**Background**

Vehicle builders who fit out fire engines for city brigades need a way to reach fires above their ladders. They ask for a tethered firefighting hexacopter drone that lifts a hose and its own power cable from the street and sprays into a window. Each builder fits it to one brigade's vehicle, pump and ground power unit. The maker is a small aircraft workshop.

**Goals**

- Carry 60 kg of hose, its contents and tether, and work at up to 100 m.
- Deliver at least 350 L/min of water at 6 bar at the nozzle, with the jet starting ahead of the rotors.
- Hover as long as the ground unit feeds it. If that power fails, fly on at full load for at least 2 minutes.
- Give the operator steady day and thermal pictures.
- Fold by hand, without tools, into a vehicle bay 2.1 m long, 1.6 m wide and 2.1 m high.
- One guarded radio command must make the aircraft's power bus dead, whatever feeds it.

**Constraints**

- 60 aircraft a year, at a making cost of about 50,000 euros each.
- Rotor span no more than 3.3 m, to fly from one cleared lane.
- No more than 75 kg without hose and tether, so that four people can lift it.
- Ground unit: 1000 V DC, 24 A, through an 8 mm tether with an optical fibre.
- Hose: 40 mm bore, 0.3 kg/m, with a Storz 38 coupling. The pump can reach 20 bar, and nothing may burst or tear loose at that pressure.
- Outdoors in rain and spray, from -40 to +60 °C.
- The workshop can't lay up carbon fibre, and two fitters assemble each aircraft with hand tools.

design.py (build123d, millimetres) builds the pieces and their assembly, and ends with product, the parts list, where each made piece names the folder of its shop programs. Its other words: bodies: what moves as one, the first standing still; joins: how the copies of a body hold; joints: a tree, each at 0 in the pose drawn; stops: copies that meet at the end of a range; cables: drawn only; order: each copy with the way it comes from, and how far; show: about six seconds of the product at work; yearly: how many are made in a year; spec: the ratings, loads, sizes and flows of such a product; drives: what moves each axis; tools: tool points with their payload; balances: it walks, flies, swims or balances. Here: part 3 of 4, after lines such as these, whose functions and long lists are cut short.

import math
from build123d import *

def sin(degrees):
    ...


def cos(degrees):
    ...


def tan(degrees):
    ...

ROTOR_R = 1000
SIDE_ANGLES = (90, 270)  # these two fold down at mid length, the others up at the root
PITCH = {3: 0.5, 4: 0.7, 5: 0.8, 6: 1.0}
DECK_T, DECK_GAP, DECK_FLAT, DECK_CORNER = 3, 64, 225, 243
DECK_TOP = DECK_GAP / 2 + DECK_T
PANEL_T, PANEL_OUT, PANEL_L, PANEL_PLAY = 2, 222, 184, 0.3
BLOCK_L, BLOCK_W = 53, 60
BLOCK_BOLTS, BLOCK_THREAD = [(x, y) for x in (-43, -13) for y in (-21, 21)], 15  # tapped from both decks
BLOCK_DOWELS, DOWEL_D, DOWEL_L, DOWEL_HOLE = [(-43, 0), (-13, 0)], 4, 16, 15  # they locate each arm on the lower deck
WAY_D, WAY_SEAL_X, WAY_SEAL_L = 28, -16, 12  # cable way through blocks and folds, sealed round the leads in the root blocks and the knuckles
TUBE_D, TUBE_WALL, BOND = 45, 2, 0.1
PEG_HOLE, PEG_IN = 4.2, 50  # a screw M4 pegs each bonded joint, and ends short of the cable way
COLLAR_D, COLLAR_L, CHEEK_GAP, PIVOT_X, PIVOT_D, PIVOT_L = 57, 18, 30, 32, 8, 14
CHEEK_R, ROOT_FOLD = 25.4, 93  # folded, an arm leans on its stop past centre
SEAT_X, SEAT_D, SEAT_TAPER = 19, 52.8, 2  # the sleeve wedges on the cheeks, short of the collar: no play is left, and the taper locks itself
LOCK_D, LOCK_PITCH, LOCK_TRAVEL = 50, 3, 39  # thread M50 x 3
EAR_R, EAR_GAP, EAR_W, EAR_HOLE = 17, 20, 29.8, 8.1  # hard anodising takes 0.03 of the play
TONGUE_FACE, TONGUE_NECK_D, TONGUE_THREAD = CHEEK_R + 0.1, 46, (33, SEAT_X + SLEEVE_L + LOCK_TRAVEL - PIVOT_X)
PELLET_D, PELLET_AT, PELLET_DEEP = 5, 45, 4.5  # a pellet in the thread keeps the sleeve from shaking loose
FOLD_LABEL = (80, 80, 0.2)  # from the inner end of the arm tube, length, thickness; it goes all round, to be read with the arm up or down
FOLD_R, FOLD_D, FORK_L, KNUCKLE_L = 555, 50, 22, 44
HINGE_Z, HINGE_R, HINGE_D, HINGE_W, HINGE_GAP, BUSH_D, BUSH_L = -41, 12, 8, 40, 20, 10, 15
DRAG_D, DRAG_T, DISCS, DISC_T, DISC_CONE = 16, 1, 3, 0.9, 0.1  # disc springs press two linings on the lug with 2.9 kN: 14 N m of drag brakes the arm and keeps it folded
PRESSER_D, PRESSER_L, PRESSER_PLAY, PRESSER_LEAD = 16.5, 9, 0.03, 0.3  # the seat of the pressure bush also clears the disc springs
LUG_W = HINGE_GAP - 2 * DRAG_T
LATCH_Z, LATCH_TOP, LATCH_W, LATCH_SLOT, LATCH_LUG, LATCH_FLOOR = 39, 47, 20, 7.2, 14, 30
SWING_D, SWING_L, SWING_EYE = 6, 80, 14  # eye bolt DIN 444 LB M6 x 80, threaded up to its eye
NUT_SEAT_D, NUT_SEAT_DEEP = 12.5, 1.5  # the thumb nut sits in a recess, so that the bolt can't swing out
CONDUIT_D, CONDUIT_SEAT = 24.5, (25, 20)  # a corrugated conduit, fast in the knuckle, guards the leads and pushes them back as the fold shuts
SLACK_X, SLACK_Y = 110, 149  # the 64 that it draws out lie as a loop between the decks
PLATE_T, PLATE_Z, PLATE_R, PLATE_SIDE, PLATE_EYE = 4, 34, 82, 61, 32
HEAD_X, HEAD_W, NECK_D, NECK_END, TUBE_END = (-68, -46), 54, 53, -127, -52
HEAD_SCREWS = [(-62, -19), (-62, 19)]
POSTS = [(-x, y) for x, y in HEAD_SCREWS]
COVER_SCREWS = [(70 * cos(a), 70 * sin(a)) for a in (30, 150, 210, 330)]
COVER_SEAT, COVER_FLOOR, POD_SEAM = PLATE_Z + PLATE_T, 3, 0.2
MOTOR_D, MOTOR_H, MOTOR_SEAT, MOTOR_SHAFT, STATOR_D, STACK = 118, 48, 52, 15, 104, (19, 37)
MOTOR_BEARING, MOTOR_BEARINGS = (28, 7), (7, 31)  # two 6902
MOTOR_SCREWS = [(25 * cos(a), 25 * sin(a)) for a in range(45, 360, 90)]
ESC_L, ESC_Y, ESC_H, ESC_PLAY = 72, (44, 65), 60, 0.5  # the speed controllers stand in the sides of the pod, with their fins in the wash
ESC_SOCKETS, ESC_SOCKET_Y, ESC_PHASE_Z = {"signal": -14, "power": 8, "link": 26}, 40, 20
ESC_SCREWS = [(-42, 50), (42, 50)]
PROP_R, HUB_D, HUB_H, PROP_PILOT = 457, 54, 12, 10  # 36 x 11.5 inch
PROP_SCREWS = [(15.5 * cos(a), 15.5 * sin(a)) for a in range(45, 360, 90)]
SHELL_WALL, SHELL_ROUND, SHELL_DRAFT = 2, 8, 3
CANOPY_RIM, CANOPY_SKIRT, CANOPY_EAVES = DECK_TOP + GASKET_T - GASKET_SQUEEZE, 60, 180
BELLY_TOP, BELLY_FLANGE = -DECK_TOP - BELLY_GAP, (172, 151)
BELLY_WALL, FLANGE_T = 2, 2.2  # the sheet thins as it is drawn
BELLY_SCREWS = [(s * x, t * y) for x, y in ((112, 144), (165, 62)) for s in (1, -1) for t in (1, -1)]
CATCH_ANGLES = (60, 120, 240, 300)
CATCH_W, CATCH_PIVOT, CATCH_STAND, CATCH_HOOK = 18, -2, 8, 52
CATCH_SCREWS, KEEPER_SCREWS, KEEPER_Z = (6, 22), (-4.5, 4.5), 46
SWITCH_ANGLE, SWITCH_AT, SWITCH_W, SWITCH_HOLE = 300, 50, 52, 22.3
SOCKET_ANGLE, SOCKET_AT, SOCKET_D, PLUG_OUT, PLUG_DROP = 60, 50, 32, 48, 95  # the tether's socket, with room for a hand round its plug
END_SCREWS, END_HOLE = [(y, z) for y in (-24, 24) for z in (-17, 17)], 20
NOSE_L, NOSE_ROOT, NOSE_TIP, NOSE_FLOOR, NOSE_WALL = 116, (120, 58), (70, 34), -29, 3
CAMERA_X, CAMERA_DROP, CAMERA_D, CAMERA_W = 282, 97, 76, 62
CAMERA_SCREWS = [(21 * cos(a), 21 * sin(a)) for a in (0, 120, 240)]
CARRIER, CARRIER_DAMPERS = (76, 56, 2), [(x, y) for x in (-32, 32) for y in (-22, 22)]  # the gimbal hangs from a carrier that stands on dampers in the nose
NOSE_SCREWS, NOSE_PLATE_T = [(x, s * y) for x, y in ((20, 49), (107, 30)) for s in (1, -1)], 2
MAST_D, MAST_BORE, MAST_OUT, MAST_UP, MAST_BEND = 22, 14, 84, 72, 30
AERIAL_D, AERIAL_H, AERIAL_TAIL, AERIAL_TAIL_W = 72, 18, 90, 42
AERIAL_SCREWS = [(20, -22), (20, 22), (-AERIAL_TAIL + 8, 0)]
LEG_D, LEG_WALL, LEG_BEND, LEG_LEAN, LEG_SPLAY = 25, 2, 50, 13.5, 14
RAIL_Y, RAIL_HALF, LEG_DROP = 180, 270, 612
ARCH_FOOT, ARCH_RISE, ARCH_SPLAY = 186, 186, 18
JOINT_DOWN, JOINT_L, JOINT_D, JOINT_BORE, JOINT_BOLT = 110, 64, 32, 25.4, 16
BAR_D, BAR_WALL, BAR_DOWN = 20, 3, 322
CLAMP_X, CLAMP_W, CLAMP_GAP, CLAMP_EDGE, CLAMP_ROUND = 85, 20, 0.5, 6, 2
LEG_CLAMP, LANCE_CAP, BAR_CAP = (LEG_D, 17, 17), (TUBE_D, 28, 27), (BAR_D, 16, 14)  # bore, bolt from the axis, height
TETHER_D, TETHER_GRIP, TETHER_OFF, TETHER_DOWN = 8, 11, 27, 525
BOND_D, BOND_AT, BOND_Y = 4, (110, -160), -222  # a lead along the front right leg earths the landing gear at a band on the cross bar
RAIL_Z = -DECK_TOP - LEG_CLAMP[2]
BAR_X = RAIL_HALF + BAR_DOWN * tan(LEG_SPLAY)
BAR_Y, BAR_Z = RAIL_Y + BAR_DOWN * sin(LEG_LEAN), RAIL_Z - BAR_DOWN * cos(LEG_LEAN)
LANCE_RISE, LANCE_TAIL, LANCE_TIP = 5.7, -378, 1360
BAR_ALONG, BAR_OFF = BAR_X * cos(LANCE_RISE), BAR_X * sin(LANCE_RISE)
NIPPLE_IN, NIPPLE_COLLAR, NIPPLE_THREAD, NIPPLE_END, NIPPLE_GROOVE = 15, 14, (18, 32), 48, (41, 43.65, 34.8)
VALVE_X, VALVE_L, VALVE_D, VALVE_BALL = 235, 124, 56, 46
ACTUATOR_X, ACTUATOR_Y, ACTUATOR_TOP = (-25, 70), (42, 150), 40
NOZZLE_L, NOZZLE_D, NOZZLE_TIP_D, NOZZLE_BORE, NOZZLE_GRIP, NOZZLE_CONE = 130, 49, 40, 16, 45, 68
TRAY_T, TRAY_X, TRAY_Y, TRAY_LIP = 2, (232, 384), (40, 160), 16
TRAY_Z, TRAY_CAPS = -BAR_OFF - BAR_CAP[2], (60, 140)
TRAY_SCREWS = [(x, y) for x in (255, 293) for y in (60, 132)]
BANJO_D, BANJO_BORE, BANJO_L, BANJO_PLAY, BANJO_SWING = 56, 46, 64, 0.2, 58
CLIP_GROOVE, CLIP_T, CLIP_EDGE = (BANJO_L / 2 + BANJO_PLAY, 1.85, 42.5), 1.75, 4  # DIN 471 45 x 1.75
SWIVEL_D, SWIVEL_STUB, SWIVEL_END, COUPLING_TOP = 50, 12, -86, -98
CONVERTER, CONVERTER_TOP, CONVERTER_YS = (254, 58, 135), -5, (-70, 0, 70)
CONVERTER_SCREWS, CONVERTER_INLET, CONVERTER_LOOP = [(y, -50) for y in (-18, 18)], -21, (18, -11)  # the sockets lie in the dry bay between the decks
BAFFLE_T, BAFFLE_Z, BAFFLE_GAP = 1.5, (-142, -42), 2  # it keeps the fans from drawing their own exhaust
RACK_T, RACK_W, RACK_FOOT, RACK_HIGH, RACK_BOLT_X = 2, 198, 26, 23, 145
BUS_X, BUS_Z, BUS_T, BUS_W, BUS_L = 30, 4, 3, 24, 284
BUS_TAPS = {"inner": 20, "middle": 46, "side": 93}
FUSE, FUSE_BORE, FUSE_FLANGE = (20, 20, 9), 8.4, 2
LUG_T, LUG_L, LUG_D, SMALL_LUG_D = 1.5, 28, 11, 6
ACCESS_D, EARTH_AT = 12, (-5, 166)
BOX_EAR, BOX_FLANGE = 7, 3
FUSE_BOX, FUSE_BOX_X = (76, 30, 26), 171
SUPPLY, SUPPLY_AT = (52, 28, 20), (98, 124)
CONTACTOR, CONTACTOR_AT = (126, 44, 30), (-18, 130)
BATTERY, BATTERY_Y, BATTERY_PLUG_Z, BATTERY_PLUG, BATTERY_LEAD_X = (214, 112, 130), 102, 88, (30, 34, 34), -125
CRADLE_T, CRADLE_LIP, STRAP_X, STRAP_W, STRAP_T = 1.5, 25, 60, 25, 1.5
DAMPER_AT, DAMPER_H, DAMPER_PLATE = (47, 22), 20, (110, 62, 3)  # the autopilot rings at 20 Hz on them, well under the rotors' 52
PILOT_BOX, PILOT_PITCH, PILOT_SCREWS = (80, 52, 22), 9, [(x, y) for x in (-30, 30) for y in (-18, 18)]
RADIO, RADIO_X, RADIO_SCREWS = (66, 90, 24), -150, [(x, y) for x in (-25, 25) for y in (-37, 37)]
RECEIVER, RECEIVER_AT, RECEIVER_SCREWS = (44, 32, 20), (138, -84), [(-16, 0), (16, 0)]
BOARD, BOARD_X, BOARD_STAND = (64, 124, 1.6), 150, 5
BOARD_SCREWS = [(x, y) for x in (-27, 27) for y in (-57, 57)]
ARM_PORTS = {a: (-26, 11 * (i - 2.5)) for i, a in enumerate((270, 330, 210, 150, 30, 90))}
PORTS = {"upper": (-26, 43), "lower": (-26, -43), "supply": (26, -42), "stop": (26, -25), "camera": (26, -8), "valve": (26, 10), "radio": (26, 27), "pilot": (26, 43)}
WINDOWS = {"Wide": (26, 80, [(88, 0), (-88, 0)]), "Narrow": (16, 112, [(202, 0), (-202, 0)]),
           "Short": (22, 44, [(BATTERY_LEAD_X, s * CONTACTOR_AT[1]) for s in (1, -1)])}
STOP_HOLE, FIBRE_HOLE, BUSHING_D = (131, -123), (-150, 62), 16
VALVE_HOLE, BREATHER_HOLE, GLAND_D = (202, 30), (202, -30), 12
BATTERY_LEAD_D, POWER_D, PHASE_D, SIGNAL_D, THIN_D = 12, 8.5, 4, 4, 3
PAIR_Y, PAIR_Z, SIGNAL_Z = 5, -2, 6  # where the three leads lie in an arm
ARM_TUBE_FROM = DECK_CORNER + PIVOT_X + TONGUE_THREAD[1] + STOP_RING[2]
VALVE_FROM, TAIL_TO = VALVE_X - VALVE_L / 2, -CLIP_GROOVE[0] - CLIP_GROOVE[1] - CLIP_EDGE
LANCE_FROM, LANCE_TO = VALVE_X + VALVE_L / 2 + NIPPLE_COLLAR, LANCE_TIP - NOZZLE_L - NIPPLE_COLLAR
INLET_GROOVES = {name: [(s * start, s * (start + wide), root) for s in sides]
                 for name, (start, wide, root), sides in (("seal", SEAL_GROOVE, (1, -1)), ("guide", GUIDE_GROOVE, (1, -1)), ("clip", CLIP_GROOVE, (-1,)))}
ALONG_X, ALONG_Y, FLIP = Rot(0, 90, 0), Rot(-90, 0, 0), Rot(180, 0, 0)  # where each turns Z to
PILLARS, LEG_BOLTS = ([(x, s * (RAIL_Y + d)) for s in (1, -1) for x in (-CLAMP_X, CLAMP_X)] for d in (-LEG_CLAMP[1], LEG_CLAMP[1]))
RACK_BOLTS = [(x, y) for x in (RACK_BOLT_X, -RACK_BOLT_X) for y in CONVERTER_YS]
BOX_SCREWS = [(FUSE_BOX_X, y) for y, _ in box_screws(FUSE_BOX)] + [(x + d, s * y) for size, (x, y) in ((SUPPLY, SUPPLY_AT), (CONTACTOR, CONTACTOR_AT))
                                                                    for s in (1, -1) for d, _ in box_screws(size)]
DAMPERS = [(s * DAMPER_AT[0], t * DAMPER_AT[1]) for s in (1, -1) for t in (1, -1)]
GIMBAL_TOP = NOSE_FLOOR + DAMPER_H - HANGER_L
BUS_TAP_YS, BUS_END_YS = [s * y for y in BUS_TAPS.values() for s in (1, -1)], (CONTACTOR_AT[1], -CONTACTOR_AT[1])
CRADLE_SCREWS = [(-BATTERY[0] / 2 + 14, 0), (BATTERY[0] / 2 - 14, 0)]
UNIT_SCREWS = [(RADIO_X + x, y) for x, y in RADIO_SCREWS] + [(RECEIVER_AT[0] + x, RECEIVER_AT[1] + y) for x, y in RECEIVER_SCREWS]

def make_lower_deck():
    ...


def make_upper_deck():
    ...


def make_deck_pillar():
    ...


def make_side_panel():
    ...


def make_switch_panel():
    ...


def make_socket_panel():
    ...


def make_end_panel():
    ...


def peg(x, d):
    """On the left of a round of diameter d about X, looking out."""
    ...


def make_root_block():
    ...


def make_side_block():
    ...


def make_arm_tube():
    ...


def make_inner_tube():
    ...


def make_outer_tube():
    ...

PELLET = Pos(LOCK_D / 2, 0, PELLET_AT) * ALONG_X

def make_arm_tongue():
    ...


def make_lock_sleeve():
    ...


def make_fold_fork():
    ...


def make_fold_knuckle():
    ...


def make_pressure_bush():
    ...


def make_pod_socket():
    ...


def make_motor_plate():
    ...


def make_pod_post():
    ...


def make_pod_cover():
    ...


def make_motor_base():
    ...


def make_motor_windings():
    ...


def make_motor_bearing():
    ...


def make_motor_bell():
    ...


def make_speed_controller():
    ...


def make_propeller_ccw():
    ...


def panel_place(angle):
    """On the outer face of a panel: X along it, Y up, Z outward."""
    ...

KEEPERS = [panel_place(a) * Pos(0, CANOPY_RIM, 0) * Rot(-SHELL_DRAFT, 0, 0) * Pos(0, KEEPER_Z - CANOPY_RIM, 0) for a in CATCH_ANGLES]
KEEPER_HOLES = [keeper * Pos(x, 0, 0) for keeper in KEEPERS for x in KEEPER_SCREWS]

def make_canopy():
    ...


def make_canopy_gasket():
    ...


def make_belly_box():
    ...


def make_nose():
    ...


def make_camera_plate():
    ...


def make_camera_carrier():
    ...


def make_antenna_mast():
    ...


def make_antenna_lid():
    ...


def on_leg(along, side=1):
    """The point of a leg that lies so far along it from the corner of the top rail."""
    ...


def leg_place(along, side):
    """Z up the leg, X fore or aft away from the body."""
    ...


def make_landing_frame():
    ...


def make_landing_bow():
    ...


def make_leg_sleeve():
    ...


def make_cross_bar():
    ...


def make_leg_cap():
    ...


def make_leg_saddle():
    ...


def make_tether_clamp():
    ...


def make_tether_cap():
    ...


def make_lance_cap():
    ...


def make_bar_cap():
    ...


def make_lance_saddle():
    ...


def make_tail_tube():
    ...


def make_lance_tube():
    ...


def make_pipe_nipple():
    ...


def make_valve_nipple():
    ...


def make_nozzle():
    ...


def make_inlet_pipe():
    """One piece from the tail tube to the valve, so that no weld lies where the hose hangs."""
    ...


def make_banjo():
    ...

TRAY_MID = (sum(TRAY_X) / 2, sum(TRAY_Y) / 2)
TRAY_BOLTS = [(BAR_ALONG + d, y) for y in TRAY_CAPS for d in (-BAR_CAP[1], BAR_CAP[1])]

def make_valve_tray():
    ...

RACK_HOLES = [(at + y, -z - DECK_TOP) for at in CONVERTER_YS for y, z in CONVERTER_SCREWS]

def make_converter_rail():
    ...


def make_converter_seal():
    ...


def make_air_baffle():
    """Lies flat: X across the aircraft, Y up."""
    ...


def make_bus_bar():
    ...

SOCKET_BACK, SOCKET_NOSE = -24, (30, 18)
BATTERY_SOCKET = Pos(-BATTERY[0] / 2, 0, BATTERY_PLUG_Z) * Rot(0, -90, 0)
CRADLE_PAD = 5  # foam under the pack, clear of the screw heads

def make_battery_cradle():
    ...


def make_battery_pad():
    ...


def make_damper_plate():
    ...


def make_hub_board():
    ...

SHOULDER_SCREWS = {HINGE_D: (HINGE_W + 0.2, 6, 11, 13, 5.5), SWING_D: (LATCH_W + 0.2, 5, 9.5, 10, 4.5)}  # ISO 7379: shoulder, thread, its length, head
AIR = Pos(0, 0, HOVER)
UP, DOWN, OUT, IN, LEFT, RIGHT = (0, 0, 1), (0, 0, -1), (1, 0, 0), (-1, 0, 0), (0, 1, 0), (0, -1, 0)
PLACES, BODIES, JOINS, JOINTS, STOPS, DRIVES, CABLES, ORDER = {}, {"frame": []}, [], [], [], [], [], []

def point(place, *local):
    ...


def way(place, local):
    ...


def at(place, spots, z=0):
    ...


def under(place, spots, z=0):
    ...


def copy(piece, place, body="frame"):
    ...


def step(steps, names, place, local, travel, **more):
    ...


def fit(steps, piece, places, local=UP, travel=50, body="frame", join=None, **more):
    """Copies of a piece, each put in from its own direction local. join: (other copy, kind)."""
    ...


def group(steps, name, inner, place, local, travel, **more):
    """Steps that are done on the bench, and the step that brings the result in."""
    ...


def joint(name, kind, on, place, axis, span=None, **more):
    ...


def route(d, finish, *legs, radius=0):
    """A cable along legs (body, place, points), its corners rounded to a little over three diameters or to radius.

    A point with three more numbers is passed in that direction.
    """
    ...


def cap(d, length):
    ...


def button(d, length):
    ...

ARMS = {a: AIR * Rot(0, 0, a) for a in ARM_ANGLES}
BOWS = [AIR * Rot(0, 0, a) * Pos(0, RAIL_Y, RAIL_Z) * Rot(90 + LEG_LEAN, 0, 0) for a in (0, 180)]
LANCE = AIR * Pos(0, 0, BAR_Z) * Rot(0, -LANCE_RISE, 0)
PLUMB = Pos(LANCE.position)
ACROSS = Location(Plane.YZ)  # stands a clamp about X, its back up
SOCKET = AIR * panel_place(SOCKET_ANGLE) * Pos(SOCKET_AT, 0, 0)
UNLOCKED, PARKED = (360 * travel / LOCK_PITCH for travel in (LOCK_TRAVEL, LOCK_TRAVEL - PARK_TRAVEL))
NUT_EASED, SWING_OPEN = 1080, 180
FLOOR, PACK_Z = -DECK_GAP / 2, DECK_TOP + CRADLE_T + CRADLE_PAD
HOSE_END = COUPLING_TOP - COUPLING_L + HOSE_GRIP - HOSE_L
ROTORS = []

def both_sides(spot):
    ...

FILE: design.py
def lower_deck(bows):
    steps = []
    deck, = fit(steps, "Lower deck", [AIR * Pos(0, 0, -DECK_TOP)])
    fit(steps, "Clinch nut M4", at(AIR, BELLY_SCREWS + RACK_BOLTS, FLOOR) + under(AIR, BOX_SCREWS, -DECK_TOP), join=(deck, "press"))
    earths = at(AIR, [EARTH_AT], FLOOR) + under(AIR, [BOND_AT], -DECK_TOP)
    fit(steps, "Clinch nut M6", [earth * FLIP * Pos(0, 0, DECK_T) for earth in earths], join=(deck, "press"))  # pressed through the anodising, they earth the frame
    fit(steps, "Small lug", earths)
    fit(steps, button(6, 10), [earth * Pos(0, 0, LUG_T) for earth in earths])
    fit(steps, "Cable gland", under(AIR, [VALVE_HOLE], -DECK_TOP))
    fit(steps, "Breather", under(AIR, [BREATHER_HOLE], -DECK_TOP))
    fit(steps, "Gland nut", at(AIR, [VALVE_HOLE, BREATHER_HOLE], FLOOR))
    fit(steps, "Converter seal", [AIR * Pos(0, 0, FLOOR)], join=(deck, "glue"))
    fit(steps, "Tether fuse box", [AIR * Pos(FUSE_BOX_X, 0, FLOOR) * Rot(0, 0, 90)])
    for piece, place in zip(("Backup supply", "Avionics supply"), at(AIR, both_sides(SUPPLY_AT), FLOOR)):
        fit(steps, piece, [place])
    fit(steps, "Battery contactor", at(AIR, both_sides(CONTACTOR_AT), FLOOR))
    fit(steps, button(4, 10), at(AIR, BOX_SCREWS, FLOOR + BOX_FLANGE))
    rails = [(AIR * Pos(x, y, RAIL_Z) * ACROSS, bow) for y, bow in zip((RAIL_Y, -RAIL_Y), bows) for x in (-CLAMP_X, CLAMP_X)]
    for rail, bow in rails:
        fit(steps, "Leg saddle", [rail], RIGHT, join=(bow, "clamp"))
    fit(steps, cap(5, 10), at(AIR, LEG_BOLTS, FLOOR))
    fit(steps, "Deck pillar", at(AIR, PILLARS, FLOOR))
    group(ORDER, "lower deck", steps, AIR, UP, 60)
    for rail, bow in rails:
        fit(ORDER, "Leg cap", [rail * FLIP], LEFT, join=(bow, "clamp"))
        clamp_screws(ORDER, cap(5, 25), rail * FLIP, LEG_CLAMP)
    return deck


def converters():
    steps = []
    fit(steps, "Converter", at(AIR, [(0, y) for y in CONVERTER_YS]))
    for end, baffle in ((AIR, BAFFLE_T), (AIR * Rot(0, 0, 180), 0)):
        rail = end * Pos(CONVERTER[0] / 2, 0, -DECK_TOP) * FLIP
        fit(steps, "Converter rail", [rail], OUT)
        if baffle:
            fit(steps, "Air baffle", [end * Pos(CONVERTER[0] / 2 + RACK_T, 0, 0) * ACROSS])
        fit(steps, button(4, 10), [rail * Pos(RACK_T + baffle, y, z) * ALONG_X for y, z in RACK_HOLES])
    group(ORDER, "converters", steps, AIR, DOWN, 60)
    fit(ORDER, button(4, 10), under(AIR, RACK_BOLTS, -DECK_TOP - RACK_T))


def arm_feed(a, pole, z):
    """The tap that feeds an arm, the lead's side in the arm, and its corners between the decks; it leaves the lug at height z."""
    left, arm = math.copysign(1, sin(a)), Rot(0, 0, a)
    if a in SIDE_ANGLES:
        corners = [(SLACK_X, BUS_TAPS["side"], z), (SLACK_X, SLACK_Y, z), (PAIR_Y, SLACK_Y, 4)]
        return left * BUS_TAPS["side"], -pole * left * PAIR_Y, [(pole * x, left * y, z) for x, y, z in corners]
    near, tap = cos(a) * pole > 0, left * BUS_TAPS["middle" if cos(a) > 0 else "inner"]
    side, corners = left * PAIR_Y * (-1 if near else 1), []
    if not near:  # over the other bar
        corners = [(-58, tap, z)] if pole > 0 else [(26, left * 69, 20)]
    return tap, side, [*corners, point(arm, 112, side, corners[0][2] if corners else z), point(arm, 178, side, PAIR_Z)]


def bus(pole):
    """One bar with its six leads. On the plus bar each lug stands on a fuse."""
    bar, bench, lugs, fused = AIR * Pos(pole * BUS_X, 0, BUS_Z), [], [], pole > 0
    seat, barrel = BUS_T + FUSE[2] * fused, LUG_D / 2 + 0.1
    name, = fit(bench, "Bus bar", [bar])
    fit(bench, "Clinch nut M6", under(bar, [(0, y) for y in BUS_TAP_YS]), join=(name, "press"))
    group(ORDER, f"bus bar {pole}", bench, AIR, UP, 40)
    fit(ORDER, button(6, 12), at(bar, [(0, y) for y in (*CONVERTER_YS, *BUS_END_YS)], BUS_T))
    for k, (a, arm) in enumerate(ARMS.items(), 1):
        tap, side, corners = arm_feed(a, pole, BUS_Z + seat + barrel)
        lugs.append(bar * Pos(0, tap, seat) * Rot(0, 0, math.degrees(math.atan2(corners[0][1] - tap, corners[0][0] - pole * BUS_X))))
        x, z = ESC_SOCKETS["power"], math.copysign(4.5, side)
        route(POWER_D, "red silicone" if fused else "black silicone", ("frame", lugs[-1], [(LUG_L, 0, barrel)]), ("frame", AIR, corners), *along_arm(k, a, side, PAIR_Z),
              (f"arm {k}", arm * Pos(ROTOR_R, 0, 0), [(-42, side, PAIR_Z), (x, side, z), (x, ESC_SOCKET_Y, z)]))
    if fused:
        fit(ORDER, "Arm fuse", at(bar, [(0, y) for y in BUS_TAP_YS], BUS_T))
        fit(ORDER, "Fuse lug", lugs)
        fit(ORDER, "Fuse bush", [lug * Pos(0, 0, LUG_T) for lug in lugs])
        fit(ORDER, button(6, 20), [lug * Pos(0, 0, LUG_T + FUSE_FLANGE) for lug in lugs])
    else:
        fit(ORDER, "Cable lug", lugs)
        fit(ORDER, button(6, 10), [lug * Pos(0, 0, LUG_T) for lug in lugs])


def along_arm(k, a, y, z):
    """The legs of a lead from an arm's block through its fold."""
    fold = FOLD_R if a in SIDE_ANGLES else DECK_CORNER + PIVOT_X
    return [("frame", ARMS[a], [(DECK_CORNER - BLOCK_L + 6, y, z), (fold - 35, y, z)]), (f"arm {k}", ARMS[a], [(fold + 35, y, z)])]


def peg_screw(steps, place, x, body="frame", d=TUBE_D, length=6):
    fit(steps, button(4, length), [place * peg(x, d)], body=body)


def block_and_dowels(steps, piece, arm):
    face = arm * Pos(DECK_CORNER, 0, 0)
    block, = fit(steps, piece, [face])
    fit(steps, "Spring pin", at(face, BLOCK_DOWELS, -DECK_TOP), DOWN, 20, join=(block, "press"))
    return block


def pod(steps, k, arm, tube_name):
    body, centre = f"arm {k}", arm * Pos(ROTOR_R, 0, 0)
    fit(steps, "Pod socket", [centre], OUT, 90, body, (tube_name, "glue"))
    peg_screw(steps, centre, TUBE_END - PEG_IN, body, NECK_D)
    halves = (("upper", centre, 1 if k % 2 else -1), ("lower", centre * FLIP, -1 if k % 2 else 1))
    for level, half, hand in halves:
        bench, motor, rotor = [], half * Pos(0, 0, PLATE_Z + PLATE_T), f"rotor {k} {level}"
        fit(bench, "Motor plate", [half * Pos(0, 0, PLATE_Z)], body=body)
        base, bell = copy("Motor base", motor, body), copy("Motor bell", motor, rotor)
        step(bench, [base, copy("Motor windings", motor, body), *[copy("Motor bearing", motor * Pos(0, 0, z), body) for z in MOTOR_BEARINGS], bell], half, UP, 30)
        fit(bench, cap(5, 12), under(half, MOTOR_SCREWS, PLATE_Z), body=body)
        fit(bench, "Speed controller", [half], DOWN, body=body)
        fit(bench, cap(4, 8), under(half, ESC_SCREWS, ESC_H / 2), body=body)
        group(steps, f"drive {k} {level}", bench, half, UP, 80)
        if level == "upper":
            fit(steps, "Pod post", at(centre, POSTS), DOWN, 80, body)
        fit(steps, cap(5, 12), at(motor, HEAD_SCREWS + POSTS), body=body)
        for x in (-5, 0, 5):
            route(PHASE_D, "black silicone", (body, half, [(x, ESC_SOCKET_Y, ESC_PHASE_Z), (x, 8, ESC_PHASE_Z), (x, 8, PLATE_Z + PLATE_T)]))
        joint(rotor, "hinge", body, Pos(motor.position), (0, 0, hand))
        DRIVES.append({"joint": rotor, "by": [base, bell], "rated": 6.5, "peak": 10, "speed": 4000 * 6, "brake": False})
        ROTORS.append((rotor, motor, arm, level, hand))
    for _, half, _ in halves:
        fit(steps, "Pod cover", [half], travel=110, body=body)
        fit(steps, cap(3, 8), at(half, COVER_SCREWS, COVER_SEAT + COVER_FLOOR), body=body)
    for d, colour, x, z in ((5.5, "red silicone", -4, PAIR_Z), (5.5, "black silicone", 4, PAIR_Z), (SIGNAL_D, "grey plastic", 0, SIGNAL_Z)):
        route(d, colour, (body, centre, [(ESC_SOCKETS["link"] + x, s * ESC_SOCKET_Y, z) for s in (1, -1)]))


def side_arm(steps, k, arm):
    """Folds down at mid length; a swing bolt and thumb nut draw the butt faces together."""
    body, fold, bench = f"arm {k}", arm * Pos(FOLD_R, 0, 0), []
    hinge, swing, seat = fold * Pos(0, 0, HINGE_Z), fold * Pos(-FORK_L / 2, 0, LATCH_Z), fold * Pos(KNUCKLE_L - NUT_SEAT_DEEP, 0, LATCH_Z)
    block = block_and_dowels(steps, "Side block", arm)
    inner, = fit(steps, "Inner tube", [arm * Pos(DECK_CORNER, 0, 0)], OUT, 80, join=(block, "glue"))
    fork, = fit(steps, "Fold fork", [fold], OUT, 80, join=(inner, "glue"))
    peg_screw(steps, arm, DECK_CORNER + PEG_IN, length=8)
    peg_screw(steps, fold, -FORK_L - PEG_IN, length=8)
    left, right = hinge * ALONG_Y, hinge * ALONG_Y * FLIP
    knuckle, = fit(bench, "Fold knuckle", [fold], body=body)
    fit(bench, "Hinge bush", [left * Pos(0, 0, -BUSH_L / 2)], body=body, join=(knuckle, "press"))
    fit(bench, "Friction lining", [right * Pos(0, 0, LUG_W / 2)], travel=20, body=body, join=(knuckle, "glue"))
    fit(bench, "Way seal", [fold * Pos(sum(CONDUIT_SEAT), 0, 0)], IN, 70, body, (knuckle, "glue"))  # it shuts the conduit against the wet pod, and holds the leads as the fold draws them out
    fit(bench, "Conduit bush", [fold * Pos(CONDUIT_SEAT[0], 0, 0) * ALONG_X], DOWN, 60, body, (knuckle, "glue"))
    route(CONDUIT_D, "black plastic", ("frame", arm, [(DECK_CORNER - BLOCK_L + 10, 0, 0), (FOLD_R - 35, 0, 0)]), (body, fold, [(CONDUIT_SEAT[0], 0, 0), (sum(CONDUIT_SEAT), 0, 0)]))
    outer, = fit(bench, "Outer tube", [fold * Pos(KNUCKLE_L, 0, 0)], OUT, 80, body, (knuckle, "glue"))
    peg_screw(bench, fold, KNUCKLE_L + PEG_IN, body)
    pod(bench, k, arm, outer)
    group(steps, f"outer arm {k}", bench, arm, OUT, 60)
    fit(steps, "Friction lining", [left * Pos(0, 0, LUG_W / 2)], travel=20, body=body, join=(knuckle, "glue"))  # through the pressure bush's bore, once the lug is in the fork
    discs = left * Pos(0, 0, HINGE_GAP / 2 + PRESSER_L)
    fit(steps, "Pressure bush", [left * Pos(0, 0, HINGE_GAP / 2)], travel=20)
    for i in range(DISCS):
        fit(steps, "Disc spring", [discs * Pos(0, 0, i * DISC_T)], travel=20)
    fit(steps, "Hinge bolt", [discs * Pos(0, 0, DISCS * DISC_T + DISC_CONE)], travel=70)
    fit(steps, "Washer M6", [right * Pos(0, 0, HINGE_W / 2)])
    fit(steps, "Lock nut M6", [right * Pos(0, 0, HINGE_W / 2 + 1.6)])  # it sets the drag
    bolt, = fit(steps, "Swing bolt", [swing], body=f"swing bolt {k}")
    pin = swing * ALONG_Y * Pos(0, 0, LATCH_W / 2)
    fit(steps, "Swing pin", [pin])
    fit(steps, "Lock nut M5", [pin * FLIP * Pos(0, 0, SHOULDER_SCREWS[SWING_D][0])])
    knob, = fit(steps, "Thumb nut", [seat * ALONG_X], body=f"thumb nut {k}")
    freed = {f"rotor {k} upper": 90, f"thumb nut {k}": NUT_EASED}
    joint(body, "hinge", "frame", hinge, LEFT, [0, 90], after={**freed, f"swing bolt {k}": SWING_OPEN}, holds_by=[knob, knuckle])
    joint(f"swing bolt {k}", "hinge", "frame", swing, RIGHT, [0, SWING_OPEN], after=freed, holds_by=[knob, knuckle])
    joint(f"thumb nut {k}", "screw", f"swing bolt {k}", seat, OUT, [0, 360 * (SWING_L - FORK_L / 2 - KNUCKLE_L + NUT_SEAT_DEEP + 1)], pitch=PITCH[6], comes_out=True)
    STOPS.extend([{"joint": body, "at": angle, "between": [knuckle, fork]} for angle in (0, 90)] + [{"joint": f"swing bolt {k}", "at": 0, "between": [bolt, knuckle]}])


def corner_arm(steps, k, arm):
    """Folds up at the root; a sleeve screws over the cheeks of the block to lock it open, and into the collar to lock it folded."""
    body, pivot, lock = f"arm {k}", arm * Pos(DECK_CORNER + PIVOT_X, 0, 0), arm * Pos(DECK_CORNER + SEAT_X, 0, 0)
    block = block_and_dowels(steps, "Root block", arm)
    fit(steps, "Way seal", [arm * Pos(DECK_CORNER + WAY_SEAL_X, 0, 0)], IN, 60, join=(block, "glue"))
    tongue, = fit(steps, "Arm tongue", [pivot * ALONG_X], body=body)
    fit(steps, "Pivot pin", [pivot * Rot(s * 90, 0, 0) * Pos(0, 0, EAR_GAP / 2 + 0.2) for s in (1, -1)], travel=30, join=(block, "glue"))
    fit(steps, "Lock pellet", [pivot * ALONG_X * PELLET * Pos(0, 0, -PELLET_DEEP)], travel=20, body=body, join=(tongue, "press"))
    sleeve, = fit(steps, "Lock sleeve", [lock * ALONG_X], travel=190, body=f"lock {k}")
    stop, = fit(steps, "Stop ring", [pivot * Pos(TONGUE_THREAD[1], 0, 0) * ALONG_X], travel=80, body=body)
    long, = fit(steps, "Arm tube", [arm * Pos(ARM_TUBE_FROM, 0, 0)], OUT, 80, body, (tongue, "glue"))
    peg_screw(steps, arm, ARM_TUBE_FROM + PEG_IN, body)
    label = copy("Fold label", arm * Pos(ARM_TUBE_FROM + FOLD_LABEL[0], 0, 0) * ALONG_X, body)
    steps.append({"put": [label], "in_place": "wound"})
    JOINS.append([label, long, "glue"])
    pod(steps, k, arm, long)
    joint(body, "hinge", "frame", pivot, RIGHT, [0, ROOT_FOLD], after={f"rotor {k} lower": 90, f"lock {k}": UNLOCKED}, holds_by=[sleeve, block])
    joint(f"lock {k}", "screw", body, lock, OUT, [0, UNLOCKED], pitch=LOCK_PITCH)
    STOPS.extend([{"joint": body, "at": 0, "between": [tongue, block]}, {"joint": body, "at": ROOT_FOLD, "between": [sleeve, block]},
                  {"joint": f"lock {k}", "at": 0, "between": [sleeve, block]}, {"joint": f"lock {k}", "at": UNLOCKED, "between": [sleeve, stop]}])


def arms():
    for k, (a, arm) in enumerate(ARMS.items(), 1):
        steps = []
        (side_arm if a in SIDE_ANGLES else corner_arm)(steps, k, arm)
        group(ORDER, f"arm {k}", steps, AIR, UP, 90)
        fit(ORDER, cap(6, 16), under(arm * Pos(DECK_CORNER, 0, 0), BLOCK_BOLTS, -DECK_TOP), travel=20)


def nose_and_camera(steps):
    nose, bench, hung = AIR * Pos(PANEL_OUT, 0, 0), [], []
    floor, gimbal = (AIR * Pos(CAMERA_X, 0, z) for z in (NOSE_FLOOR, GIMBAL_TOP))
    carrier, eye = floor * Pos(0, 0, DAMPER_H), gimbal * Pos(0, 0, -CAMERA_DROP)
    fit(steps, "Nose", [nose], OUT)
    fit(bench, "Camera plate", [nose * Pos(0, 0, NOSE_FLOOR - NOSE_PLATE_T)])
    fit(bench, "Gimbal damper", at(floor, CARRIER_DAMPERS))
    fit(bench, button(3, 6), under(floor, CARRIER_DAMPERS, -NOSE_PLATE_T))
    fit(bench, "Camera carrier", [carrier])
    fit(bench, button(3, 6), at(carrier, CARRIER_DAMPERS, CARRIER[2]))
    parts = [copy("Gimbal base", gimbal), copy("Gimbal yoke", gimbal, "camera pan"), copy("Camera", eye, "camera tilt")]
    step(hung, parts, AIR, DOWN, 30)
    fit(hung, "Camera standoff", at(gimbal, CAMERA_SCREWS))
    group(bench, "gimbal", hung, AIR, DOWN, 30)
    fit(bench, button(3, 6), at(carrier, CAMERA_SCREWS, CARRIER[2]))
    group(steps, "camera", bench, AIR, DOWN, 30)
    fit(steps, "Tapping screw", under(nose, NOSE_SCREWS, NOSE_FLOOR - NOSE_PLATE_T))
    joint("camera pan", "hinge", "frame", gimbal, UP, [-150, 150])
    joint("camera tilt", "hinge", "camera pan", eye, LEFT, [-90, 90])
    DRIVES.extend({"joint": name, "by": by, "rated": 0.2, "peak": 0.4, "speed": 90} for name, by in (("camera pan", parts[:2]), ("camera tilt", parts[1:])))

def antenna(steps):
    foot = AIR * Pos(-PANEL_OUT, 0, 0)
    head = foot * Pos(-MAST_OUT, 0, MAST_UP)
    mast, = fit(steps, "Antenna mast", [foot], IN)
    fit(steps, "Satellite receiver", [head * Pos(0, 0, NOSE_WALL)], join=(mast, "glue"))  # foam tape
    fit(steps, "Antenna lid", [head * Pos(0, 0, AERIAL_H)])
    fit(steps, "Tapping screw", at(head, AERIAL_SCREWS, AERIAL_H + NOSE_WALL))


def panels(deck):
    levers, kinds = [], {SWITCH_ANGLE: "Switch panel", SOCKET_ANGLE: "Socket panel"}
    for a in range(0, 360, 60):
        face, bench = AIR * panel_place(a), []
        fit(bench, kinds.get(a, "Side panel" if a in CATCH_ANGLES else "End panel"), [face * Pos(0, 0, -PANEL_T)], join=(deck, "glue"))  # bedded in sealant all round
        if a in CATCH_ANGLES:
            name = f"latch {len(levers) + 1}"
            levers.append(copy("Latch lever", face, name))
            step(bench, [copy("Latch base", face), levers[-1]], face, UP, 20)
            fit(bench, button(3, 6), under(face, [(0, z) for z in CATCH_SCREWS], -PANEL_T))
            joint(name, "hinge", "frame", face * Pos(0, CATCH_PIVOT, CATCH_STAND), OUT, [0, 90], holds_by=[levers[-1], f"Latch keeper-{len(levers)}"])
        else:
            (antenna if a else nose_and_camera)(bench)
            fit(bench, "Tapping screw", under(face, END_SCREWS, -PANEL_T))
        if a == SWITCH_ANGLE:
            seat = face * Pos(SWITCH_AT, 0, 0)
            parts = [copy("Main switch", seat), copy("Switch knob", seat, "main switch")]
            step(bench, parts, face, UP, 40)
            fit(bench, "Panel nut M22", under(seat, [(0, 0)], -PANEL_T))
            joint("main switch", "hinge", "frame", seat, UP, [0, 90], holds_by=parts)
        if a == SOCKET_ANGLE:
            fit(bench, "Tether socket", [SOCKET])
            fit(bench, "Panel nut M32", under(SOCKET, [(0, 0)], -PANEL_T))
        group(ORDER, f"panel {a}", bench, AIR, UP, 220)
    return levers


def upper_deck():
    steps, bench = [], []
    deck, = fit(steps, "Upper deck", [AIR * Pos(0, 0, DECK_GAP / 2)])
    top, low = AIR * Pos(0, 0, DECK_TOP), DECK_GAP / 2
    cradles = at(top, both_sides((0, BATTERY_Y)))
    board = top * Pos(BOARD_X, 0, BOARD_STAND)
    fit(steps, "Clinch nut M4", [p for cradle in cradles for p in under(cradle, CRADLE_SCREWS, -DECK_T)], join=(deck, "press"))
    fit(steps, "Board standoff", at(board, BOARD_SCREWS, -BOARD_STAND - DECK_T), DOWN, join=(deck, "press"))
    fit(steps, "Snap bushing", at(top, [STOP_HOLE, FIBRE_HOLE]), join=(deck, "snap"))
    for kind, (_, _, places) in WINDOWS.items():
        fit(steps, f"{kind} edge trim", at(AIR, places, low), travel=20, join=(deck, "glue"))
    fit(steps, "Canopy gasket", [top], join=(deck, "glue"))
    fit(steps, "Damper", at(top, DAMPERS))
    fit(steps, "Radio", [top * Pos(RADIO_X, 0, 0)])
    fit(steps, "Stop receiver", at(top, [RECEIVER_AT]))
    fit(steps, cap(3, 8), under(AIR, DAMPERS + UNIT_SCREWS, low))
    plate = top * Pos(0, 0, DAMPER_H)
    fit(bench, "Damper plate", [plate])
    fit(bench, "Flight controller", [plate * Pos(0, 0, DAMPER_PLATE[2])])
    fit(bench, cap(3, 8), under(plate, PILOT_SCREWS))
    group(steps, "autopilot", bench, AIR, UP, 40)
    fit(steps, cap(3, 8), at(plate, DAMPERS, DAMPER_PLATE[2]))
    fit(steps, "Hub board", [board])
    fit(steps, button(3, 6), at(board, BOARD_SCREWS, BOARD[2]))
    trays = fit(steps, "Battery cradle", cradles)
    fit(steps, button(4, 8), [p for cradle in cradles for p in at(cradle, CRADLE_SCREWS, CRADLE_T)])
    for cradle, tray in zip(cradles, trays):
        fit(steps, "Battery pad", [cradle * Pos(0, 0, CRADLE_T)], join=(tray, "glue"))
    group(ORDER, "upper deck", steps, AIR, UP, 100)
    fit(ORDER, cap(6, 16), [bolt for arm in ARMS.values() for bolt in at(arm * Pos(DECK_CORNER, 0, 0), BLOCK_BOLTS, DECK_TOP)])
    fit(ORDER, cap(5, 12), at(top, PILLARS))
    for cradle in cradles:
        seat = cradle * Pos(0, 0, CRADLE_T + CRADLE_PAD)
        pack, = fit(ORDER, "Reserve battery", [seat])
        fit(ORDER, "Battery plug", [seat * BATTERY_SOCKET], travel=20, join=(pack, "press"))
        for x in (-STRAP_X, STRAP_X):  # each strap is threaded through the deck on the bench, and now closed over its pack
            strap = copy("Battery strap", cradle * Pos(x, 0, -DECK_T))
            JOINS.append([strap, pack, "tie"])
            ORDER.append({"put": [strap], "in_place": "wound"})


def clamp_screws(steps, piece, half, size):
    fit(steps, piece, [half * Pos(x, size[2], 0) * ALONG_Y for x in (-size[1], size[1])])


def landing_gear():
    left, = fit(ORDER, "Landing frame", BOWS[:1])
    bars = fit(ORDER, "Cross bar", [AIR * Pos(x, 0, BAR_Z) * Rot(0, 0, 90) * Rot(math.copysign(math.degrees(math.atan(tan(LEG_SPLAY) / cos(LEG_LEAN))), -x), 0, 0)
                                    for x in (BAR_X, -BAR_X)], IN, join=(left, "weld"))  # TIG
    right = copy("Landing frame", BOWS[1])
    step(ORDER, [right], AIR, RIGHT, 50)
    JOINS.extend([bar, right, "weld"] for bar in bars)
    legs, bows = [bow * leg_place(JOINT_DOWN, side) for bow in BOWS for side in (1, -1)], []
    sleeves = fit(ORDER, "Leg sleeve", legs, travel=60)
    for bow, pair, places in zip(BOWS, (sleeves[:2], sleeves[2:]), (legs[:2], legs[2:])):
        bows += fit(ORDER, "Landing bow", [bow], LEFT, aside={name: way(place, (0, 0, -JOINT_L / 2 - 5)) for name, place in zip(pair, places)})
    bolts = [leg * Pos(0, 0, z) * ALONG_X * Rot(0, 0, 90) for z in (JOINT_BOLT, -JOINT_BOLT) for leg in legs]
    fit(ORDER, "Leg bolt M6x40", [bolt * FLIP * Pos(0, 0, JOINT_D / 2) for bolt in bolts])  # they work in shear, and take only 2 N m across the hollow tube
    fit(ORDER, "Eye nut M6", [bolts.pop(1) * Pos(0, 0, JOINT_D / 2)])
    fit(ORDER, "Lock nut M6", [bolt * Pos(0, 0, JOINT_D / 2) for bolt in bolts])
    grip = BOWS[0] * leg_place(TETHER_DOWN, 1)
    grip = Location(Plane(grip.position, x_dir=way(BOWS[0], DOWN), z_dir=way(grip, UP)))
    clamp, = fit(ORDER, "Tether clamp", [grip], LEFT, join=(left, "clamp"))
    fit(ORDER, "Bend relief", [grip * Pos(TETHER_OFF, 0, 0)], RIGHT, join=(clamp, "clamp"))
    fit(ORDER, "Tether cap", [grip * FLIP], LEFT, join=(left, "clamp"))
    clamp_screws(ORDER, cap(5, 35), grip, LEG_CLAMP)
    ORDER.append({"put": [copy("Earth band", AIR * Pos(BAR_X, BOND_Y, BAR_Z))], "in_place": "wound"})
    JOINS.append(["Earth band-1", bars[0], "clamp"])
    return (left, right), bows, bars, grip


def hose_inlet(steps):
    """The inlet pipe with its banjo, swivel and coupling."""
    axis = LANCE * ALONG_X
    inlet, = fit(steps, "Inlet pipe", [axis])
    for start, end, _ in INLET_GROOVES["seal"]:
        fit(steps, "Banjo O-ring", [axis * Pos(0, 0, (start + end) / 2)], DOWN, 130)
    steps.append({"put": [copy("Guide ring", axis * Pos(0, 0, min(start, end) + 0.05)) for start, end, _ in INLET_GROOVES["guide"]], "in_place": "wound"})
    fit(steps, "Banjo", [axis], DOWN, 140, "hose swing")
    fit(steps, "Circlip", [axis * Pos(0, 0, -CLIP_GROOVE[0] - CLIP_T)], DOWN, 80)
    step(steps, [copy("Swivel body", PLUMB, "hose swing"), copy("Swivel spindle", PLUMB, "hose")], PLUMB, DOWN, 30)
    fit(steps, "Hose coupling", [PLUMB * Pos(0, 0, COUPLING_TOP)], DOWN, body="hose")  # both G 1 threads are set in locking sealant
    joint("hose swing", "hinge", "frame", LANCE, OUT, [-BANJO_SWING, BANJO_SWING], holds_by="load")  # it follows the pull of the hose
    joint("hose", "hinge", "hose swing", PLUMB, UP, holds_by="load")
    return inlet


def lance(bars):
    steps, front, end = [], [], LANCE * Pos(LANCE_TAIL, 0, 0)
    inlet = hose_inlet(steps)
    tail, = fit(steps, "Tail tube", [end], IN, 80, join=(inlet, "glue"))
    peg_screw(steps, LANCE, TAIL_TO - PEG_IN)
    fit(steps, "Tail plug", [end * ALONG_X], DOWN, join=(tail, "press"))
    barrel, = fit(front, "Lance tube", [LANCE * Pos(LANCE_FROM, 0, 0)])
    fit(front, "Valve nipple", [LANCE * Pos(LANCE_FROM, 0, 0) * Rot(0, -90, 0)], join=(barrel, "weld"))  # TIG
    tip = LANCE * Pos(LANCE_TO, 0, 0) * ALONG_X
    fit(front, "Pipe nipple", [tip], join=(barrel, "weld"))
    fit(front, "Nipple O-ring", [tip * Pos(0, 0, sum(NIPPLE_GROOVE[:2]) / 2)])
    fit(front, "Nozzle", [LANCE * Pos(LANCE_TIP - NOZZLE_L, 0, 0) * ALONG_X])
    valve = LANCE * Pos(VALVE_X, 0, 0)
    parts = [copy("Valve actuator", valve), copy("Valve ball", valve, "valve"), copy("Valve body", valve)]
    step(steps, parts, LANCE, OUT, 60)
    group(steps, "barrel", front, LANCE, OUT, 60)
    JOINS.extend([parts[2], stub, "glue"] for stub in (inlet, "Valve nipple-1"))  # anaerobic thread sealant, which lets the valve be set level
    joint("valve", "hinge", "frame", valve, LEFT, [0, 90])
    DRIVES.append({"joint": "valve", "by": parts[:2], "rated": 15, "peak": 20, "speed": 15, "brake": True})
    ahead, behind = LANCE * Pos(BAR_ALONG, 0, 0), LANCE * Pos(-BAR_ALONG, 0, 0) * FLIP

    def lance_cap(bench, saddle, pipe):
        fit(bench, "Lance cap", [saddle * ACROSS], LEFT, join=(pipe, "clamp"))
        clamp_screws(bench, cap(5, 35), saddle * ACROSS, LANCE_CAP)

    def bar_cap(half, bar, screw):
        fit(ORDER, "Bar cap", [half], LEFT, 20, join=(bar, "clamp"))
        clamp_screws(ORDER, screw, half, BAR_CAP)

    fit(steps, "Lance saddle", [ahead], DOWN, join=(barrel, "clamp"))
    lance_cap(steps, ahead, barrel)
    fit(ORDER, "Lance saddle", [behind], travel=20, join=(tail, "clamp"))
    bar_cap(behind * Pos(0, 0, -BAR_OFF) * ALONG_Y, bars[1], cap(5, 25))
    tipped = LANCE * Rot(0, -10, 0)  # the tail swings down about the front bar, and the lance leaves rearward
    ORDER.extend([{"group": "lance", "steps": steps},
                  {"put": ["@lance"], "turn": {"at": point(AIR, BAR_X, 0, BAR_Z), "axis": list(RIGHT), "angle": 10}, "path": [way(tipped, (0, 0, 25)), way(tipped, (-1900, 0, 0))]}])
    bar_cap(ahead * Pos(0, 0, -BAR_OFF) * ALONG_Y, bars[0], cap(5, 25))
    lance_cap(ORDER, behind, tail)
    for y in TRAY_CAPS:
        half = ahead * Pos(0, y, -BAR_OFF) * Rot(90, 0, 0)
        fit(ORDER, "Bar cap", [half * FLIP], LEFT, 20, join=(bars[0], "clamp"))
        bar_cap(half, bars[0], "Tray bolt M5x40")
    fit(ORDER, "Valve tray", [LANCE * Pos(*TRAY_MID, TRAY_Z) * FLIP])
    fit(ORDER, cap(5, 12), under(LANCE, TRAY_SCREWS, TRAY_Z - TRAY_T))
    fit(ORDER, "Lock nut M5", under(LANCE, TRAY_BOLTS, TRAY_Z - TRAY_T))


def lines():
    fit(ORDER, "Hose", [PLUMB * Pos(0, 0, HOSE_END)], DOWN, body="hose", join=("Hose coupling-1", "crimp"))
    fit(ORDER, "Tether plug", [SOCKET], travel=20)


def covers(levers):
    fit(ORDER, "Belly standoff", at(AIR, BELLY_SCREWS, BELLY_TOP), DOWN, 20)
    fit(ORDER, "Belly box", [AIR], DOWN, 130)
    fit(ORDER, "Washer M4", under(AIR, BELLY_SCREWS, BELLY_TOP - FLANGE_T), travel=20)
    fit(ORDER, "Belly screw M4x8", under(AIR, BELLY_SCREWS, BELLY_TOP - FLANGE_T - 0.8))
    steps = []
    fit(steps, "Canopy", [AIR], body="canopy")
    fit(steps, "Latch keeper", [AIR * keeper for keeper in KEEPERS], body="canopy")
    fit(steps, "Keeper screw M3x6", [AIR * hole * Pos(0, 0, -SHELL_WALL) * FLIP for hole in KEEPER_HOLES], body="canopy")
    group(ORDER, "canopy", steps, AIR, UP, 170, aside={lever: way(panel_place(a), (0, 0, 20)) for lever, a in zip(levers, CATCH_ANGLES)})
    joint("canopy", "slide", "frame", AIR * Pos(0, 0, CANOPY_RIM), UP, [0, 170], after={f"latch {i + 1}": 90 for i in range(len(levers))}, comes_out=True, holds_by="hand")


def propellers():
    for rotor, motor, arm, level, hand in ROTORS:
        hub = Pos(point(motor, 0, 0, MOTOR_SEAT + HUB_H / 2)) * Rot(arm.orientation) * Rot(0, 0, 90 * (level == "lower"))
        fit(ORDER, "Propeller CCW" if hand > 0 else "Propeller CW", [hub], UP if level == "upper" else DOWN, 30, rotor)
        fit(ORDER, cap(4, 20), at(motor, PROP_SCREWS, MOTOR_SEAT + HUB_H), body=rotor)


def lead(*points, d=SIGNAL_D, finish="grey plastic"):
    route(d, finish, ("frame", AIR, points))


def tie(piece, tube_name, place):
    ORDER.append({"put": [copy(piece, place)], "in_place": "tied"})
    JOINS.append([ORDER[-1]["put"][0], tube_name, "tie"])


def port(spot, z):
    return [(BOARD_X + spot[0], spot[1], DECK_TOP + BOARD_STAND + BOARD[2]), (BOARD_X + spot[0], spot[1], z)]


LOOP_Z, CEILING_Z = 66, 28.4  # leads arch over the hub board, and run under the upper deck
(WINDOW_X, _), (NOSE_WINDOW_X, _) = (WINDOWS[kind][2][0] for kind in ("Wide", "Narrow"))


def signal_wiring():
    pilot, face = DECK_TOP + DAMPER_H + DAMPER_PLATE[2] + PILOT_BOX[2] / 2, PILOT_BOX[0] / 2 + 2
    radio, front, eye = (RADIO_X + RADIO[0] / 2, DECK_TOP + RADIO[2] / 2), NOSE_WINDOW_X + 1, GIMBAL_TOP
    for k, (a, arm) in enumerate(ARMS.items(), 1):
        y, left = ARM_PORTS[a][1], math.copysign(1, sin(a))
        if a in SIDE_ANGLES:
            corners = [(x, left * out) for x, out in ((80, 70), (SLACK_X + 2, 100), (SLACK_X + 2, SLACK_Y + 2), (0, SLACK_Y + 2))]
        else:
            corners = [(-60, y)] * (cos(a) < 0) + [(135 * cos(a), 135 * sin(a))]
        x = ESC_SOCKETS["signal"]
        route(SIGNAL_D, "grey plastic", ("frame", AIR, [*port(ARM_PORTS[a], LOOP_Z), (WINDOW_X, y, LOOP_Z), *[(*spot, CEILING_Z) for spot in ((WINDOW_X, y), *corners)]]),
              *along_arm(k, a, 0, SIGNAL_Z), (f"arm {k}", arm * Pos(ROTOR_R, 0, 0), [(x, 0, SIGNAL_Z), (x, -ESC_SOCKET_Y, SIGNAL_Z)]))
    for name, y, z in (("upper", PILOT_PITCH, 80), ("lower", -PILOT_PITCH, 80), ("pilot", 0, 88)):
        lead(*port(PORTS[name], z), (82, y, z), (58, y, pilot), (face, y, pilot))
    lead((80, 114, FLOOR + SUPPLY[2]), (80, 114, 0), (80, 30, 0), (80, 30, pilot), (56, 2 * PILOT_PITCH, pilot), (face, 2 * PILOT_PITCH, pilot), d=THIN_D, finish="red silicone")
    lead((-face, 0, pilot), (-WINDOW_X, 0, pilot), (-WINDOW_X, 0, 22), (-160, 0, 22), (-195, 0, 0), (15 - PANEL_OUT - MAST_OUT, 0, 0), (-PANEL_OUT - MAST_OUT, 0, 15), (-PANEL_OUT - MAST_OUT, 0, MAST_UP + NOSE_WALL))
    lead((-face, -PILOT_PITCH, pilot), (-64, -PILOT_PITCH, pilot), (-96, -PILOT_PITCH, radio[1]), (radio[0], -PILOT_PITCH, radio[1]))
    for s in (1, -1):
        lead((-face, s * 2 * PILOT_PITCH, pilot), (-76, s * 2 * PILOT_PITCH, pilot), (-76, s * (BATTERY_Y - BATTERY[1] / 2), pilot))
    lead(*port(PORTS["radio"], 98), (110, 30, 98), (-92, 30, 98), (-92, 30, radio[1]), (radio[0], 30, radio[1]))
    lead(*port(PORTS["camera"], LOOP_Z), (front, -8, LOOP_Z), (front, -2.5, 0), (CAMERA_X, -2.5, 0), (CAMERA_X, -2.5, eye))
    lead((CAMERA_X, 2.5, eye), (CAMERA_X, 2.5, 0), (front, 2.5, 0), (front, 2.5, 72), (172, -12, 108), (110, -30, 108), (-92, -30, 108), (-92, -30, radio[1]), (radio[0], -30, radio[1]), finish="blue plastic")
    route(THIN_D, "yellow plastic", ("frame", SOCKET, [(6, 2, SOCKET_BACK), (6, 2, SOCKET_BACK - 14)]),
          ("frame", AIR, [(28, 177, -18), (-100, 177, -18), (-140, 140, -18), (*FIBRE_HOLE, -18), (*FIBRE_HOLE, radio[1]), (FIBRE_HOLE[0], RADIO[1] / 2, radio[1])]))
    gland = (VALVE_X + sum(ACTUATOR_X) / 2, sum(ACTUATOR_Y) / 2)
    route(SIGNAL_D, "black rubber", ("frame", AIR, [*port(PORTS["valve"], LOOP_Z), (front, 16, LOOP_Z), (front, 16, 20), (*VALVE_HOLE, -10), (*VALVE_HOLE, -130)]),
          ("frame", LANCE, [(*gland, ACTUATOR_TOP + 60), (*gland, ACTUATOR_TOP + 14)]))


def stop_wiring():
    """From the stop receiver to the main switch, both contactors and the converters."""
    def down(x, y, z):
        x, y, high = STOP_HOLE[0] + x, STOP_HOLE[1] + y, DECK_TOP + 12 - y
        return [(x, RECEIVER_AT[1] - RECEIVER[1] / 2, high), (x, y, high), (x, y, z)]

    (side, z), socket, trip = CONVERTER_LOOP, CONVERTER[0] / 2 - 2, (CONTACTOR_AT[0] + CONTACTOR[0] / 2, 2.5 - STOP_HOLE[1], -7)
    lead(*port(PORTS["stop"], 76), (150, RECEIVER_AT[1], 76), (150, RECEIVER_AT[1], DECK_TOP + RECEIVER[2]))
    route(THIN_D, "grey plastic", ("frame", AIR, down(2.5, -2.5, 0)), ("frame", AIR * panel_place(SWITCH_ANGLE), [(SWITCH_AT, 0, -26)]))
    lead(*down(-2.5, -2.5, trip[2]), (trip[0], -trip[1], trip[2]), d=THIN_D)
    lead(*down(-2.5, 2.5, -1), (112, -95, -1), (112, 95, -1), (100, *trip[1:]), trip, d=THIN_D)
    lead(*down(2.5, 2.5, z), (socket + 16, -105, z), (socket + 16, CONVERTER_YS[0] - side, z), (socket, CONVERTER_YS[0] - side, z), d=THIN_D)
    for a, b in zip(CONVERTER_YS, CONVERTER_YS[1:]):
        lead((socket, a + side, z), (socket + 16, a + side, z), (socket + 16, b - side, z), (socket, b - side, z), d=THIN_D)


def supply_wiring():
    inlet, box, low = (CONVERTER[0] / 2 - 2, CONVERTER_INLET), (FUSE_BOX_X, FUSE_BOX[0] / 2), FLOOR + 12
    route(6, "orange silicone", ("frame", SOCKET, [(-4, 2, SOCKET_BACK), (-4, 2, SOCKET_BACK - 16)]),
          ("frame", AIR, [(66, 148, -14), (130, 148, -14), (152, 92, -14), (box[0] + 7, 56, -14), (box[0] + 7, box[1], -14)]))
    lead((box[0] - FUSE_BOX[1] / 2, 0, inlet[1]), (inlet[0], 0, inlet[1]), d=5, finish="orange silicone")
    for s in (1, -1):
        y = s * CONVERTER_YS[-1]
        lead((box[0] - 8, s * box[1], inlet[1]), (box[0] - 8, y, inlet[1]), (inlet[0], y, inlet[1]), d=5, finish="orange silicone")
        lead((CONTACTOR_AT[0] + CONTACTOR[0] / 2, s * 116, low), (SUPPLY_AT[0] - SUPPLY[0] / 2, s * 116, low), finish="red silicone")
        plug = PACK_Z + BATTERY_PLUG_Z - BATTERY_PLUG[2] / 2
        for pole, colour in ((1, "red silicone"), (-1, "black silicone")):
            high, y = s * BATTERY_Y + 7 * pole, s * CONTACTOR_AT[1] + 9 * pole
            lead(*[(BATTERY_LEAD_X, *spot) for spot in ((high, plug), (high, plug - 14), (y, 50), (y, -15))], (CONTACTOR_AT[0] - CONTACTOR[0] / 2, y, -15), d=BATTERY_LEAD_D, finish=colour)
    lead(*port(PORTS["supply"], LOOP_Z), (NOSE_WINDOW_X + 1, -44, LOOP_Z), (NOSE_WINDOW_X + 1, -44, low), (180, -56, low), (138, -116, low), (SUPPLY_AT[0] + SUPPLY[0] / 2, -116, low), finish="red silicone")


def earth_wiring(bow, frame):
    barrel, beside = SMALL_LUG_D / 2 + 0.1, (LEG_D + BOND_D) / 2 + 0.2
    route(BOND_D, "green plastic", ("frame", AIR * Pos(*EARTH_AT, FLOOR), [(LUG_L, 0, barrel), (LUG_L + 15, 0, barrel)]), ("frame", SOCKET, [(1, -7, SOCKET_BACK - 14), (1, -7, SOCKET_BACK)]))
    over = beside + (JOINT_D - LEG_D) / 2
    route(BOND_D, "green plastic", ("frame", AIR * Pos(*BOND_AT, -DECK_TOP), [(LUG_L, 0, -barrel), (LUG_L + 15, 0, -barrel)]),
          ("frame", BOWS[1], [(-190, 0, beside), *[(*on_leg(along, -1), z) for along, z in ((0, beside), (58, beside), (76, over), (144, over), (162, beside), (255, beside))]]),
          ("frame", AIR * Pos(BAR_X, BOND_Y, BAR_Z), [(0, 0, BAR_D + 20), (0, 0, BAR_D + 2)]), radius=40)
    for tube_name, along in ((bow, 48), (frame, 225)):
        tie("Small cable tie", tube_name, BOWS[1] * Location(Plane((*on_leg(along, -1), 0), x_dir=UP, z_dir=way(leg_place(0, -1), UP))))


def tether(frame, grip):
    beside, arch = -(LEG_D + TETHER_D) / 2 - 0.2, ARCH_RISE - LEG_DROP
    tie("Cable tie", frame, BOWS[0] * Location(Plane((45, arch, 0), x_dir=DOWN, z_dir=OUT)))
    tie("Cable tie", frame, BOWS[0] * Location(Plane((*on_leg(385, -1), 0), x_dir=DOWN, z_dir=way(leg_place(0, -1), UP))))
    route(TETHER_D, "black rubber", ("frame", Pos(), [(500, 200, TETHER_D / 2)]), ("frame", grip, [(TETHER_OFF, 0, -140), (TETHER_OFF, 0, 85)]),
          ("frame", BOWS[0], [(305, -455, -34), (290, -605, -30), (205, -680, -30), (122, -632, -30), (96, -520, -30), (105, arch, beside), (5, arch, beside), (-140, -468, -30), (-290, -470, -30),
                              (*on_leg(430, -1), beside), (*on_leg(345, -1), beside)]),
          ("frame", AIR, [(-305, 262, -335), (-215, 185, -285), (-40, 190, -195)]), ("frame", SOCKET, [(0, -PLUG_DROP - 80, PLUG_OUT), (0, -PLUG_DROP, PLUG_OUT)]), radius=32)


FRAMES, TOP_RAILS, BARS, GRIP = landing_gear()
DECK = lower_deck(TOP_RAILS)
converters()
bus(-1)
bus(1)
arms()
LEVERS = panels(DECK)
upper_deck()
covers(LEVERS)
lance(BARS)
propellers()
lines()
supply_wiring()
stop_wiring()
signal_wiring()
earth_wiring(TOP_RAILS[1], FRAMES[1])
tether(FRAMES[0], GRIP)

CAP_SCREWS = [(3, 8), (4, 8), (4, 20), (5, 10), (5, 12), (5, 25), (5, 35), (6, 16)]
BUTTON_SCREWS = [(3, 6), (4, 6), (4, 8), (4, 10), (6, 10), (6, 12), (6, 20)]


def copies(piece, shape):
    return [place * shape for place in PLACES[piece]]


if __name__ == "__main__":
    assembly = Compound(children=[
        *copies("Lower deck", make_lower_deck()),  # Lower deck
        *copies("Upper deck", make_upper_deck()),  # Upper deck
        *copies("Deck pillar", make_deck_pillar()),  # Deck pillar
        *copies("Side panel", make_side_panel()),  # Side panel
        *copies("Switch panel", make_switch_panel()),  # Switch panel
        *copies("Socket panel", make_socket_panel()),  # Socket panel
        *copies("End panel", make_end_panel()),  # End panel
        *copies("Root block", make_root_block()),  # Root block
        *copies("Side block", make_side_block()),  # Side block
        *copies("Arm tube", make_arm_tube()),  # Arm tube
        *copies("Inner tube", make_inner_tube()),  # Inner tube
        *copies("Outer tube", make_outer_tube()),  # Outer tube
        *copies("Arm tongue", make_arm_tongue()),  # Arm tongue
        *copies("Lock sleeve", make_lock_sleeve()),  # Lock sleeve
        *copies("Fold fork", make_fold_fork()),  # Fold fork
        *copies("Fold knuckle", make_fold_knuckle()),  # Fold knuckle
        *copies("Pressure bush", make_pressure_bush()),  # Pressure bush
        *copies("Pod socket", make_pod_socket()),  # Pod socket
        *copies("Motor plate", make_motor_plate()),  # Motor plate
        *copies("Pod post", make_pod_post()),  # Pod post
        *copies("Pod cover", make_pod_cover()),  # Pod cover
        *copies("Canopy", make_canopy()),  # Canopy
        *copies("Canopy gasket", make_canopy_gasket()),  # Canopy gasket
        *copies("Belly box", make_belly_box()),  # Belly box
        *copies("Nose", make_nose()),  # Nose
        *copies("Camera plate", make_camera_plate()),  # Camera plate
        *copies("Antenna mast", make_antenna_mast()),  # Antenna mast
        *copies("Antenna lid", make_antenna_lid()),  # Antenna lid
        *copies("Landing frame", make_landing_frame()),  # Landing frame
        *copies("Landing bow", make_landing_bow()),  # Landing bow
        *copies("Leg sleeve", make_leg_sleeve()),  # Leg sleeve
        *copies("Cross bar", make_cross_bar()),  # Cross bar
        *copies("Leg saddle", make_leg_saddle()),  # Leg saddle
        *copies("Leg cap", make_leg_cap()),  # Leg cap
        *copies("Tether clamp", make_tether_clamp()),  # Tether clamp
        *copies("Tether cap", make_tether_cap()),  # Tether cap
        *copies("Lance cap", make_lance_cap()),  # Lance cap
        *copies("Bar cap", make_bar_cap()),  # Bar cap
        *copies("Lance saddle", make_lance_saddle()),  # Lance saddle
        *copies("Tail tube", make_tail_tube()),  # Tail tube
        *copies("Inlet pipe", make_inlet_pipe()),  # Inlet pipe
        *copies("Banjo", make_banjo()),  # Banjo
        *copies("Lance tube", make_lance_tube()),  # Lance tube
        *copies("Pipe nipple", make_pipe_nipple()),  # Pipe nipple
        *copies("Valve nipple", make_valve_nipple()),  # Valve nipple
        *copies("Nozzle", make_nozzle()),  # Nozzle
        *copies("Valve tray", make_valve_tray()),  # Valve tray
        *copies("Converter rail", make_converter_rail()),  # Converter rail
        *copies("Converter seal", make_converter_seal()),  # Converter seal
        *copies("Air baffle", make_air_baffle()),  # Air baffle
        *copies("Bus bar", make_bus_bar()),  # Bus bar
        *copies("Battery cradle", make_battery_cradle()),  # Battery cradle
        *copies("Battery pad", make_battery_pad()),  # Battery pad
        *copies("Damper plate", make_damper_plate()),  # Damper plate
        *copies("Hub board", make_hub_board()),  # Hub board
        *copies("Camera carrier", make_camera_carrier()),  # Camera carrier
        *copies("Motor base", make_motor_base()),  # Motor base
        *copies("Motor windings", make_motor_windings()),  # Motor windings
        *copies("Motor bearing", make_motor_bearing()),  # Motor bearing
        *copies("Motor bell", make_motor_bell()),  # Motor bell
        *copies("Speed controller", make_speed_controller()),  # Speed controller
        *copies("Propeller CCW", make_propeller_ccw()),  # Propeller CCW
